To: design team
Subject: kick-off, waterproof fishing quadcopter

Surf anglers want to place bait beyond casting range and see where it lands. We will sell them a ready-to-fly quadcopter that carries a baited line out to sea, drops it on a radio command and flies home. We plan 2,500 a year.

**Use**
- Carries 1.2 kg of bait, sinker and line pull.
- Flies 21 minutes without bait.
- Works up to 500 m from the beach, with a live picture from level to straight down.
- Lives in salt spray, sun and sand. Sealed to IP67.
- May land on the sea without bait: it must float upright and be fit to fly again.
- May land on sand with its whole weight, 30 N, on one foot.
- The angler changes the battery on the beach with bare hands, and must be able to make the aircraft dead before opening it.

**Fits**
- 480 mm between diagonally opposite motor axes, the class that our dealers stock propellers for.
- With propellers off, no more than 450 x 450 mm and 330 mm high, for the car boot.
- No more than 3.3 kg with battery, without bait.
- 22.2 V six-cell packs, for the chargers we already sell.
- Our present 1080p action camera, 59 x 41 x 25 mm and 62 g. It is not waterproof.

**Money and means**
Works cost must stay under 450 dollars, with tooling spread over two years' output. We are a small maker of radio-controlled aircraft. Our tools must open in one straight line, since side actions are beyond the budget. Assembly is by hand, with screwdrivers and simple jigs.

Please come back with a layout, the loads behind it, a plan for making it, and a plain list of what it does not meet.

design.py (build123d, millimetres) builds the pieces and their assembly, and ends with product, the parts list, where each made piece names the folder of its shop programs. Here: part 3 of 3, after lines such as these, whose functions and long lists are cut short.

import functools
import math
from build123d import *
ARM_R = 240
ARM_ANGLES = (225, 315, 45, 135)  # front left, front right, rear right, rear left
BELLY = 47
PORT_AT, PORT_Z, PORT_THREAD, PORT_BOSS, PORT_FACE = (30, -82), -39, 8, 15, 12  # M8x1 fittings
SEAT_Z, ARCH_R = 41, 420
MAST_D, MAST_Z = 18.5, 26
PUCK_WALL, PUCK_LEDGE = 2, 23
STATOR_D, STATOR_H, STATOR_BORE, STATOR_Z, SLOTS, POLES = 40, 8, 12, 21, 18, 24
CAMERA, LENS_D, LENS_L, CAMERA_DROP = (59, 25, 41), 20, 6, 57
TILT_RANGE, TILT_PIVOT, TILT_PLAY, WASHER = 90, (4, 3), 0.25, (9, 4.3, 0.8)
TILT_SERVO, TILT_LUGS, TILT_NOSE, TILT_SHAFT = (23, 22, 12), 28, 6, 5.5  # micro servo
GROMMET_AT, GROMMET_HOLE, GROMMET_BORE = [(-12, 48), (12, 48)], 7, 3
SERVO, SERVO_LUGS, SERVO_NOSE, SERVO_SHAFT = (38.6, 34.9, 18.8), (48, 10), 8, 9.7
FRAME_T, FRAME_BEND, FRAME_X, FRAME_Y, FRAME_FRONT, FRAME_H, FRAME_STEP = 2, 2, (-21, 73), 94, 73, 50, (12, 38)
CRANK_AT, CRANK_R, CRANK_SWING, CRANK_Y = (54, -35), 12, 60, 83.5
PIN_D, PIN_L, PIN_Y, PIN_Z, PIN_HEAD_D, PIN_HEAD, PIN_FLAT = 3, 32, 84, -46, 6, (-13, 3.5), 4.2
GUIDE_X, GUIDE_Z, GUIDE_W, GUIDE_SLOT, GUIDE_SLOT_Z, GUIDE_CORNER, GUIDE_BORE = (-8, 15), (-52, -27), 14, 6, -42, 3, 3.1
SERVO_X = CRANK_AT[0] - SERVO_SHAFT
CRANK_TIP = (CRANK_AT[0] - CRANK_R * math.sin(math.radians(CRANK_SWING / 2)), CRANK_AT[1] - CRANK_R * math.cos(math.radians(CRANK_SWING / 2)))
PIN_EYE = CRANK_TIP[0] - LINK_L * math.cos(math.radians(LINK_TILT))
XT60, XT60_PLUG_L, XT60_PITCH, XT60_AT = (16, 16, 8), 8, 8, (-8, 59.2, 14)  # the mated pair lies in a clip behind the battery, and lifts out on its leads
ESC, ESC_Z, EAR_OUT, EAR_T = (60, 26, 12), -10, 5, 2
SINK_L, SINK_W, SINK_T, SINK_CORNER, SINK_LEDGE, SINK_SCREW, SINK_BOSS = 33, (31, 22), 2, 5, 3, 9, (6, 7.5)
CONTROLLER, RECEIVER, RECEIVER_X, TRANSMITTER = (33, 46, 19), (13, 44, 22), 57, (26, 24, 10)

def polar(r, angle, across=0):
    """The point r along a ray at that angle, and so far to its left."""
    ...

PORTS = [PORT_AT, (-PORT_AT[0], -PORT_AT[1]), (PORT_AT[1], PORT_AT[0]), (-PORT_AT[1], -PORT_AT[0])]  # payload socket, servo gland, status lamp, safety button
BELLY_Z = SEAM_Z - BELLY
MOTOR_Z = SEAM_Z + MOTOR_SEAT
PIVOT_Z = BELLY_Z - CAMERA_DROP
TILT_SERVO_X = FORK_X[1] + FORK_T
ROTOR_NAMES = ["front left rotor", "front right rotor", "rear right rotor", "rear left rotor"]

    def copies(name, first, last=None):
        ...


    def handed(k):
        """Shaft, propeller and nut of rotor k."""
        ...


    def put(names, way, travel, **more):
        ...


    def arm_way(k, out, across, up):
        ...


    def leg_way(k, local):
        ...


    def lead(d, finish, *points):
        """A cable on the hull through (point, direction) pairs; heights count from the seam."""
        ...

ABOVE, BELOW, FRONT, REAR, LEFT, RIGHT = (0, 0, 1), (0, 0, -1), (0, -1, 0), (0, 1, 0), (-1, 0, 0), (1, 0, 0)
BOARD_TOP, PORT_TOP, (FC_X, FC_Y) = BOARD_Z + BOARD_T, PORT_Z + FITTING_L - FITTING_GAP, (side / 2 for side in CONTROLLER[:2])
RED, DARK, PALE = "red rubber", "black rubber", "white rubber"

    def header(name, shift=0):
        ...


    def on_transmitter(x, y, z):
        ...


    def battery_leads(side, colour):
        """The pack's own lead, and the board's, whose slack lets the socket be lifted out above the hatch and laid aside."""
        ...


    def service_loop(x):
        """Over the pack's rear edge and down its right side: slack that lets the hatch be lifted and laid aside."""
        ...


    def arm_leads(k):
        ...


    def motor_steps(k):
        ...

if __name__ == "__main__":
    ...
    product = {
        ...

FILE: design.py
        "bodies": {
            "hull": ["Lower shell-1"],
            **{name: [*handed(k), f"Motor bell-{k + 1}", f"Magnet ring-{k + 1}", f"Shaft screw-{k + 1}", f"Bearing spacer-{k + 1}",
                      *copies("Bearing inner ring", 2 * k + 1, 2 * k + 2)]
               for k, name in enumerate(ROTOR_NAMES)},
            "crank": ["Servo output-1", "Shoulder screw-1"],
            "link": ["Release link-1"],
            "pin": ["Pin head-1", "Release pin-1", "Shoulder screw-2"],
            "camera": ["Camera-1", "Tilt screw-1", "Nylon washer-1", "Tilt servo output-1", *copies("Tilt servo screw", 2)],
        },
        # Machine screws without a lock nut carry a dry nylon patch, but for the thumbscrews. No liquid threadlocker is used: it crazes PC and ASA.
        "joins": [
            *[[name, "Upper shell-1", "press"] for name in copies("Insert", 6)],
            *[[name, "Lower shell-1", "press"] for name in copies("Insert", 7, 24)],
            *[[name, "Collar-1", "press"] for name in copies("Rim insert", 8)],
            # The silicone resin bonds to the primed well and to each wire's silicone sleeve; backing plates and heat sinks are bedded in marine sealant
            *[[name, "Upper shell-1", "glue"] for name in copies("Lead potting", 4) + copies("Backing plate", 4)],
            *[[name, "Lower shell-1", "glue"] for name in copies("Heat sink", 5)],
            *[[f"Stator-{n}", f"Motor foot-{n}", "glue"] for n in range(1, 5)],
            *[[f"Magnet ring-{n}", f"Motor bell-{n}", "glue"] for n in range(1, 5)],
            *[[handed(k)[0], f"Motor bell-{k + 1}", "press"] for k in range(4)],
            *[[f"Bearing outer ring-{n}", f"Motor foot-{(n + 1) // 2}", "press"] for n in range(1, 9)],
            *[[f"Leg-{n}", f"Leg socket-{n}", "clamp"] for n in range(1, 5)],
            *[[f"Foot ball-{n}", f"Leg-{n}", "glue"] for n in range(1, 5)],
            ["Release pin-1", "Pin head-1", "press"], ["Puck base-1", "Hatch-1", "glue"], ["Puck lid-1", "Puck base-1", "glue"], ["Satellite module-1", "Puck base-1", "glue"],
            *[[name, "Lower shell-1", "snap"] for name in copies("Camera grommet", 2)],
            ["Flight controller-1", "Power board-1", "glue"], ["Receiver-1", "Lower shell-1", "glue"], ["Battery pad-1", "Tray-1", "glue"],
            ["Hatch gasket-1", "Upper shell-1", "glue"],
            # The strap closes round battery and tray with hook and loop, and the plugs hold by their sprung contacts
            ["Battery strap-1", "Battery-1", "tie"], ["Power socket-1", "Tray-1", "snap"], ["Battery plug-1", "Power socket-1", "press"],
            *[[f"Motor plug-{n}", f"Speed controller-{n}", "press"] for n in range(1, 5)],
        ],
        "joints": [
            *[{"name": name, "type": "hinge", "on": "hull", "moves": name, "at": [*polar(ARM_R, a), MOTOR_Z + STATOR_Z], "axis": [0, 0, 1]}
              for name, a in zip(ROTOR_NAMES, ARM_ANGLES)],
            {"name": "release", "type": "hinge", "on": "hull", "moves": "crank", "at": [CRANK_AT[0], FRAME_Y - 5, BELLY_Z + CRANK_AT[1]], "axis": [0, -1, 0], "range": [0, CRANK_SWING]},
            {"name": "link", "type": "hinge", "on": "crank", "moves": "link", "at": [CRANK_TIP[0], CRANK_Y - 1, BELLY_Z + CRANK_TIP[1]], "axis": [0, -1, 0]},
            {"name": "pin", "type": "slide", "on": "hull", "moves": "pin", "at": [GUIDE_X[1] - 5, PIN_Y, BELLY_Z + PIN_Z], "axis": [1, 0, 0]},
            {"name": "camera tilt", "type": "hinge", "on": "hull", "moves": "camera", "at": [0, 0, PIVOT_Z], "axis": [1, 0, 0], "range": [0, TILT_RANGE]},
        ],
        "loops": [{"between": ["link", "pin"], "at": [PIN_EYE, CRANK_Y - 1, BELLY_Z + PIN_Z], "axis": [0, 1, 0]}],
        "drives": [
            *[{"joint": name, "by": [f"Stator-{k + 1}", f"Magnet ring-{k + 1}"], "rated": 0.25, "peak": 0.37, "speed": 42000} for k, name in enumerate(ROTOR_NAMES)],
            {"joint": "release", "by": ["Servo case-1", "Servo output-1"], "rated": 0.35, "peak": 0.98, "speed": 375},
            {"joint": "camera tilt", "by": ["Tilt servo case-1", "Tilt servo output-1"], "rated": 0.07, "peak": 0.2, "speed": 500},
        ],
        "tools": [{"on": "Release pin-1", "at": [0, PIN_Y, BELLY_Z + PIN_Z], "payload_kg": 1.2}],
        "balances": True,
        # Rails: 22.2 V, 60 A at most, from the battery through the XT60 plug (12 AWG) to the power board's 80 A fuse and main switch, and on 16 AWG
        # pairs to four 40 A speed controllers (15 A each at full throttle). The board's three step-down regulators give 5 V 3 A for the flight
        # controller, 12 V 1 A for video and payload, and, behind a fuse, 5 V 3 A for the two servos alone.
        # Main switch: four MOSFETs in the pack's return. The latching safety button closes their gate circuit, so it cuts every drive without
        # software, and the aircraft is dead while its hatch is screwed down or opened.
        # Each motor: three wires to an MR30 plug in its speed controller, which takes its signal from the flight controller. No brakes or encoders.
        # Flight controller: 5 V and pack voltage from the board, and both servos' signals to it; it feeds and reads receiver and satellite module.
        # The pack has no protection board: at 3.6 V a cell the flight controller warns by the status lamp and in the video, and at 3.4 V it lands.
        # Video transmitter: 12 V from the board, and the display's data from the flight controller. Camera: 5 V and video on one lead from the transmitter.
        # Payload socket: 12 V behind a fuse of its own. Both aerials reach up into the upper shell, above the waterline.
        "cables": [
            *[cable for side, colour in ((1, RED), (-1, DARK)) for cable in battery_leads(side, colour)],
            *[cable for k in range(4) for cable in arm_leads(k)],
            lead(2, DARK, (header("controller"), ABOVE), ((-27, 16, -26), (0.6, -0.6, 0.7)), ((-FC_X, 12, -22), RIGHT)),
            lead(2, DARK, ((RECEIVER_X - RECEIVER[0] / 2, -8, -25), LEFT), ((FC_X, -8, -22), LEFT)),
            lead(2, RED, (header("video"), ABOVE), ((-49, 32, -26), (-1, 0.7, 0)), (on_transmitter(-12, -TRANSMITTER[1] / 2, 6), arm_way(3, 1, 0, 0))),
            lead(1.6, PALE, ((-12, FC_Y, -21), REAR), ((-22, 43, -23), (-0.7, 1, -0.2)), ((-38, 50, -27), LEFT), (on_transmitter(-2, -TRANSMITTER[1] / 2, 6), arm_way(3, 1, 0.5, 0))),
            lead(2, RED, (header("payload"), ABOVE), ((37, -61, -20), (-0.3, -1, 0)), ((32, -75, -20), (-0.3, -1, 0)), ((*PORTS[0], PORT_TOP), BELOW)),
            *[lead(1.3, colour, ((PORTS[2][0] + side, PORTS[2][1] + side, PORT_TOP), ABOVE), ((-77 + side, 24 + side, -20), (0.7, -0.8, 0)),
                   ((-50, 10 + side, -24), (1, -0.3, 0)), ((-FC_X, 4 + side, -22), RIGHT)) for side, colour in ((1, RED), (-1, DARK))],
            lead(3, DARK, ((0, 0, SEAT_Z + MAST_Z + PUCK_LEDGE - 3), BELOW), ((0, 0, SEAT_Z + MAST_Z - 5), BELOW), ((6, 16, SEAT_Z + 5), (0.5, 1, -0.4)),
                 ((17, 45, 36), (0.4, 1, -0.4)), *service_loop(42), ((41, 3, -14), (-0.4, 0.8, -0.9)), ((28, 9, -22), LEFT), ((FC_X, 9, -22), LEFT)),
            *[lead(1.3, colour, ((PORTS[3][0], PORTS[3][1] + side, PORT_TOP), ABOVE), ((73, -29 + side, -20), LEFT), ((53, -28 + side, -22), LEFT),
                   (header("button", side), BELOW)) for side, colour in ((-1.25, RED), (1.25, DARK))],
            lead(3, DARK, ((SERVO_X - SERVO[0] / 2, FRAME_Y + 20, CRANK_AT[1] - BELLY), LEFT), ((-14, 110, -BELLY - 25), (-1, -0.6, 0.1)),
                 ((PORTS[1][0], PORTS[1][1] + 11, -BELLY - 15), (-0.2, -1, 0.3)), ((*PORTS[1], PORT_Z - 11), ABOVE), ((*PORTS[1], PORT_TOP), ABOVE),
                 ((-26, 73, -18), (0.4, -1, 0)), ((-21, 44, -19), (0, -1, -0.1)), ((-27, 31, -24), (-0.7, -0.7, -0.7)), (header("release"), BELOW)),
            lead(GROMMET_BORE, DARK, (header("tilt"), ABOVE), ((27, 31, -24), (-0.8, 0.7, 0.7)), ((17, 42, -24), (-0.7, 0.8, -0.6)), ((*GROMMET_AT[1], -BELLY + 8), BELOW),
                 ((*GROMMET_AT[1], -BELLY - 4), BELOW), ((32, 30, -BELLY - 22), (1, -0.9, -0.4)), ((TILT_SERVO_X + 10, TILT_SERVO[2] / 2, 14 - BELLY - CAMERA_DROP), (0, -1, -0.5))),
            {"d": GROMMET_BORE, "finish": DARK, "through": [
                *lead(0, DARK, (on_transmitter(SINK_SCREW - EAR_OUT, -7, 6), arm_way(3, -0.6, -1, 0)), ((-35, 62, -26), (1, -0.3, 0.1)), ((-19, 53, -26), (1, -0.7, -0.4)),
                      ((*GROMMET_AT[0], -BELLY + 8), BELOW), ((*GROMMET_AT[0], -BELLY - 10), BELOW))["through"],
                ["camera", [0, CAMERA[1] / 2, PIVOT_Z], list(FRONT)]]},
        ],
        "order": [
            *[step for k in range(4) for step in motor_steps(k)],
            {"group": "top", "steps": [
                {"put": ["Upper shell-1"]}, put(copies("Insert", 6), ABOVE, 15), put(copies("Backing plate", 4), BELOW, 20),
                *[step for k in range(4) for step in (put(f"@motor {k + 1}", ABOVE, 20), put(copies("Motor screw seal", 4 * k + 1, 4 * k + 4), BELOW, 20),
                                                      put(copies("Motor screw", 4 * k + 1, 4 * k + 4), BELOW, 25))],
                {"put": copies("Lead potting", 4), "in_place": "poured"}]},
            {"group": "deck", "steps": [{"put": ["Tray-1"]}, put("Battery pad-1", ABOVE, 45), {"put": ["Battery strap-1"], "in_place": "threaded"}]},
            {"group": "eye", "steps": [{"put": ["Camera-1"]}, put("Tilt servo output-1", RIGHT, 10), put(copies("Tilt servo screw", 2), RIGHT, 15)]},
            {"group": "gimbal", "steps": [
                {"put": ["Camera fork-1"]}, put("@eye", BELOW, 45), put("Nylon washer-1", FRONT, 25), put("Tilt screw-1", LEFT, 15),
                put("Tilt servo case-1", RIGHT, 15), put(copies("Tilt servo screw", 3, 4), RIGHT, 25)]},
            *[{"group": f"leg {k + 1}", "steps": [
                {"put": [f"Leg socket-{k + 1}"]}, put(f"Leg-{k + 1}", leg_way(k, BELOW), 25), put(f"Leg clamp screw-{k + 1}", leg_way(k, LEFT), 15),
                put(f"Lock nut-{k + 5}", leg_way(k, RIGHT), 8), put(f"Foot ball-{k + 1}", leg_way(k, BELOW), 25)]} for k in range(4)],
            {"group": "ring", "steps": [{"put": ["Collar-1"]}, put(copies("Rim insert", 8), ABOVE, 35)]},
            {"group": "plunger", "steps": [{"put": ["Pin head-1"]}, put("Release pin-1", LEFT, 10)]},
            {"group": "dropper", "steps": [
                {"put": ["Release frame-1"]}, put("Servo case-1", REAR, 30), put(copies("Release screw", 4), REAR, 35),
                put(copies("Lock nut", 4), FRONT, 15), put("Release guide-1", FRONT, 30), put(copies("Release screw", 5, 6), REAR, 15),
                put("@plunger", RIGHT, 70), put("Servo output-1", FRONT, 15), put("Release link-1", FRONT, 15), put(copies("Shoulder screw", 2), FRONT, 15)]},
            {"group": "lid", "steps": [
                {"put": ["Hatch-1"]}, put("Vent seal-1", ABOVE, 15), put("Vent-1", ABOVE, 15),
                put("Vent nut-1", BELOW, 15), put("Puck base-1", ABOVE, 15),
                put("Satellite module-1", ABOVE, 15), put("Puck lid-1", ABOVE, 15)]},
            {"put": ["Lower shell-1"]},
            put(copies("Insert", 7, 10), ABOVE, 50), put(copies("Insert", 11, 24), BELOW, 20), put(copies("Fitting seal", 4), BELOW, 20),
            put(["Payload socket-1", "Servo gland-1", "Status lamp-1", "Safety button-1", *copies("Camera grommet", 2)], BELOW, 20), put(copies("Fitting nut", 4), ABOVE, 40),
            put(copies("Heat sink", 5), ABOVE, 55), put([*copies("Speed controller", 4), "Video transmitter-1", "Receiver-1"], ABOVE, 50),
            put(copies("Short screw", 7, 11), ABOVE, 45), put(["Video aerial-1", "Receiver aerial-1"], ABOVE, 30),
            put("Power board-1", ABOVE, 75), put(copies("Standoff", 4), ABOVE, 50), put("Flight controller-1", ABOVE, 50),
            put(["Seam seal-1", *copies("Screw seal", 20)], ABOVE, 20), put("@top", ABOVE, 40), put(copies("Shell screw", 20), BELOW, 60),
            # The motors' wires reach to the hatch, and are plugged in through it
            *[{"put": [f"Motor plug-{k + 1}"], "path": [arm_way(k, -60, 0, 0), [0, 0, 60]]} for k in range(4)],
            put("Collar seal-1", BELOW, 20), put("@ring", BELOW, 20), put(copies("Tapping screw", 6), BELOW, 50),
            put(copies("Damper", 4), BELOW, 45), put("@gimbal", BELOW, 45), put(copies("Short screw", 3, 6), BELOW, 80),
            put("Bowl seal-1", BELOW, 60), put("Bowl-1", BELOW, 60), put(copies("Rim screw", 8), BELOW, 30),
            *[put(f"@leg {n}", BELOW, 25) for n in range(1, 5)], put(copies("Socket screw", 8), BELOW, 25),
            put("@dropper", (0, 1, -0.3), 45), put(copies("Short screw", 2), BELOW, 8),
            put("@deck", ABOVE, 65), put(copies("Tray screw", 4), ABOVE, 60), put("Battery-1", ABOVE, 60),
            put("Power socket-1", ABOVE, 30), {"put": ["Battery plug-1"], "path": [[XT60_PLUG_L, 0, 0], [0, 0, 30]]},
            put("Hatch gasket-1", ABOVE, 15), put("@lid", ABOVE, 20), put(copies("Thumbscrew", 6), ABOVE, 15),
            put([handed(k)[1] for k in range(4)], ABOVE, 25), put([handed(k)[2] for k in range(4)], ABOVE, 15),
        ],
        "show": [
            {"move": {name: 720 * (-1) ** k for k, name in enumerate(ROTOR_NAMES)}, "seconds": 1, "steady": True},
            {"move": {"camera tilt": TILT_RANGE, **{name: 2160 * (-1) ** k for k, name in enumerate(ROTOR_NAMES)}}, "seconds": 2, "steady": True},
            {"move": {"release": CRANK_SWING, **{name: 2880 * (-1) ** k for k, name in enumerate(ROTOR_NAMES)}}, "seconds": 1, "steady": True},
            {"move": {"release": 0, "camera tilt": 0, **{name: 4320 * (-1) ** k for k, name in enumerate(ROTOR_NAMES)}}, "seconds": 2, "steady": True},
        ],
        "carries": [{"on": ["Release pin-1"], "newtons": 12}],
        "spec": {"size": [None, None, 290], "grams": 2740, "volts": 22.2, "watts": 270, "ip": 67, "run_hours": 0.35,
                 "work": [{"drive": "release", "by": "motor", "out": "pin", "travel": 12, "newtons": 10, "rated": 350}],
                 "loads": [{"on": "Propeller nut-1", "newtons": 20, "way": list(ABOVE)}, {"on": "Foot ball-1", "newtons": 30, "way": list(ABOVE)}]},
    }
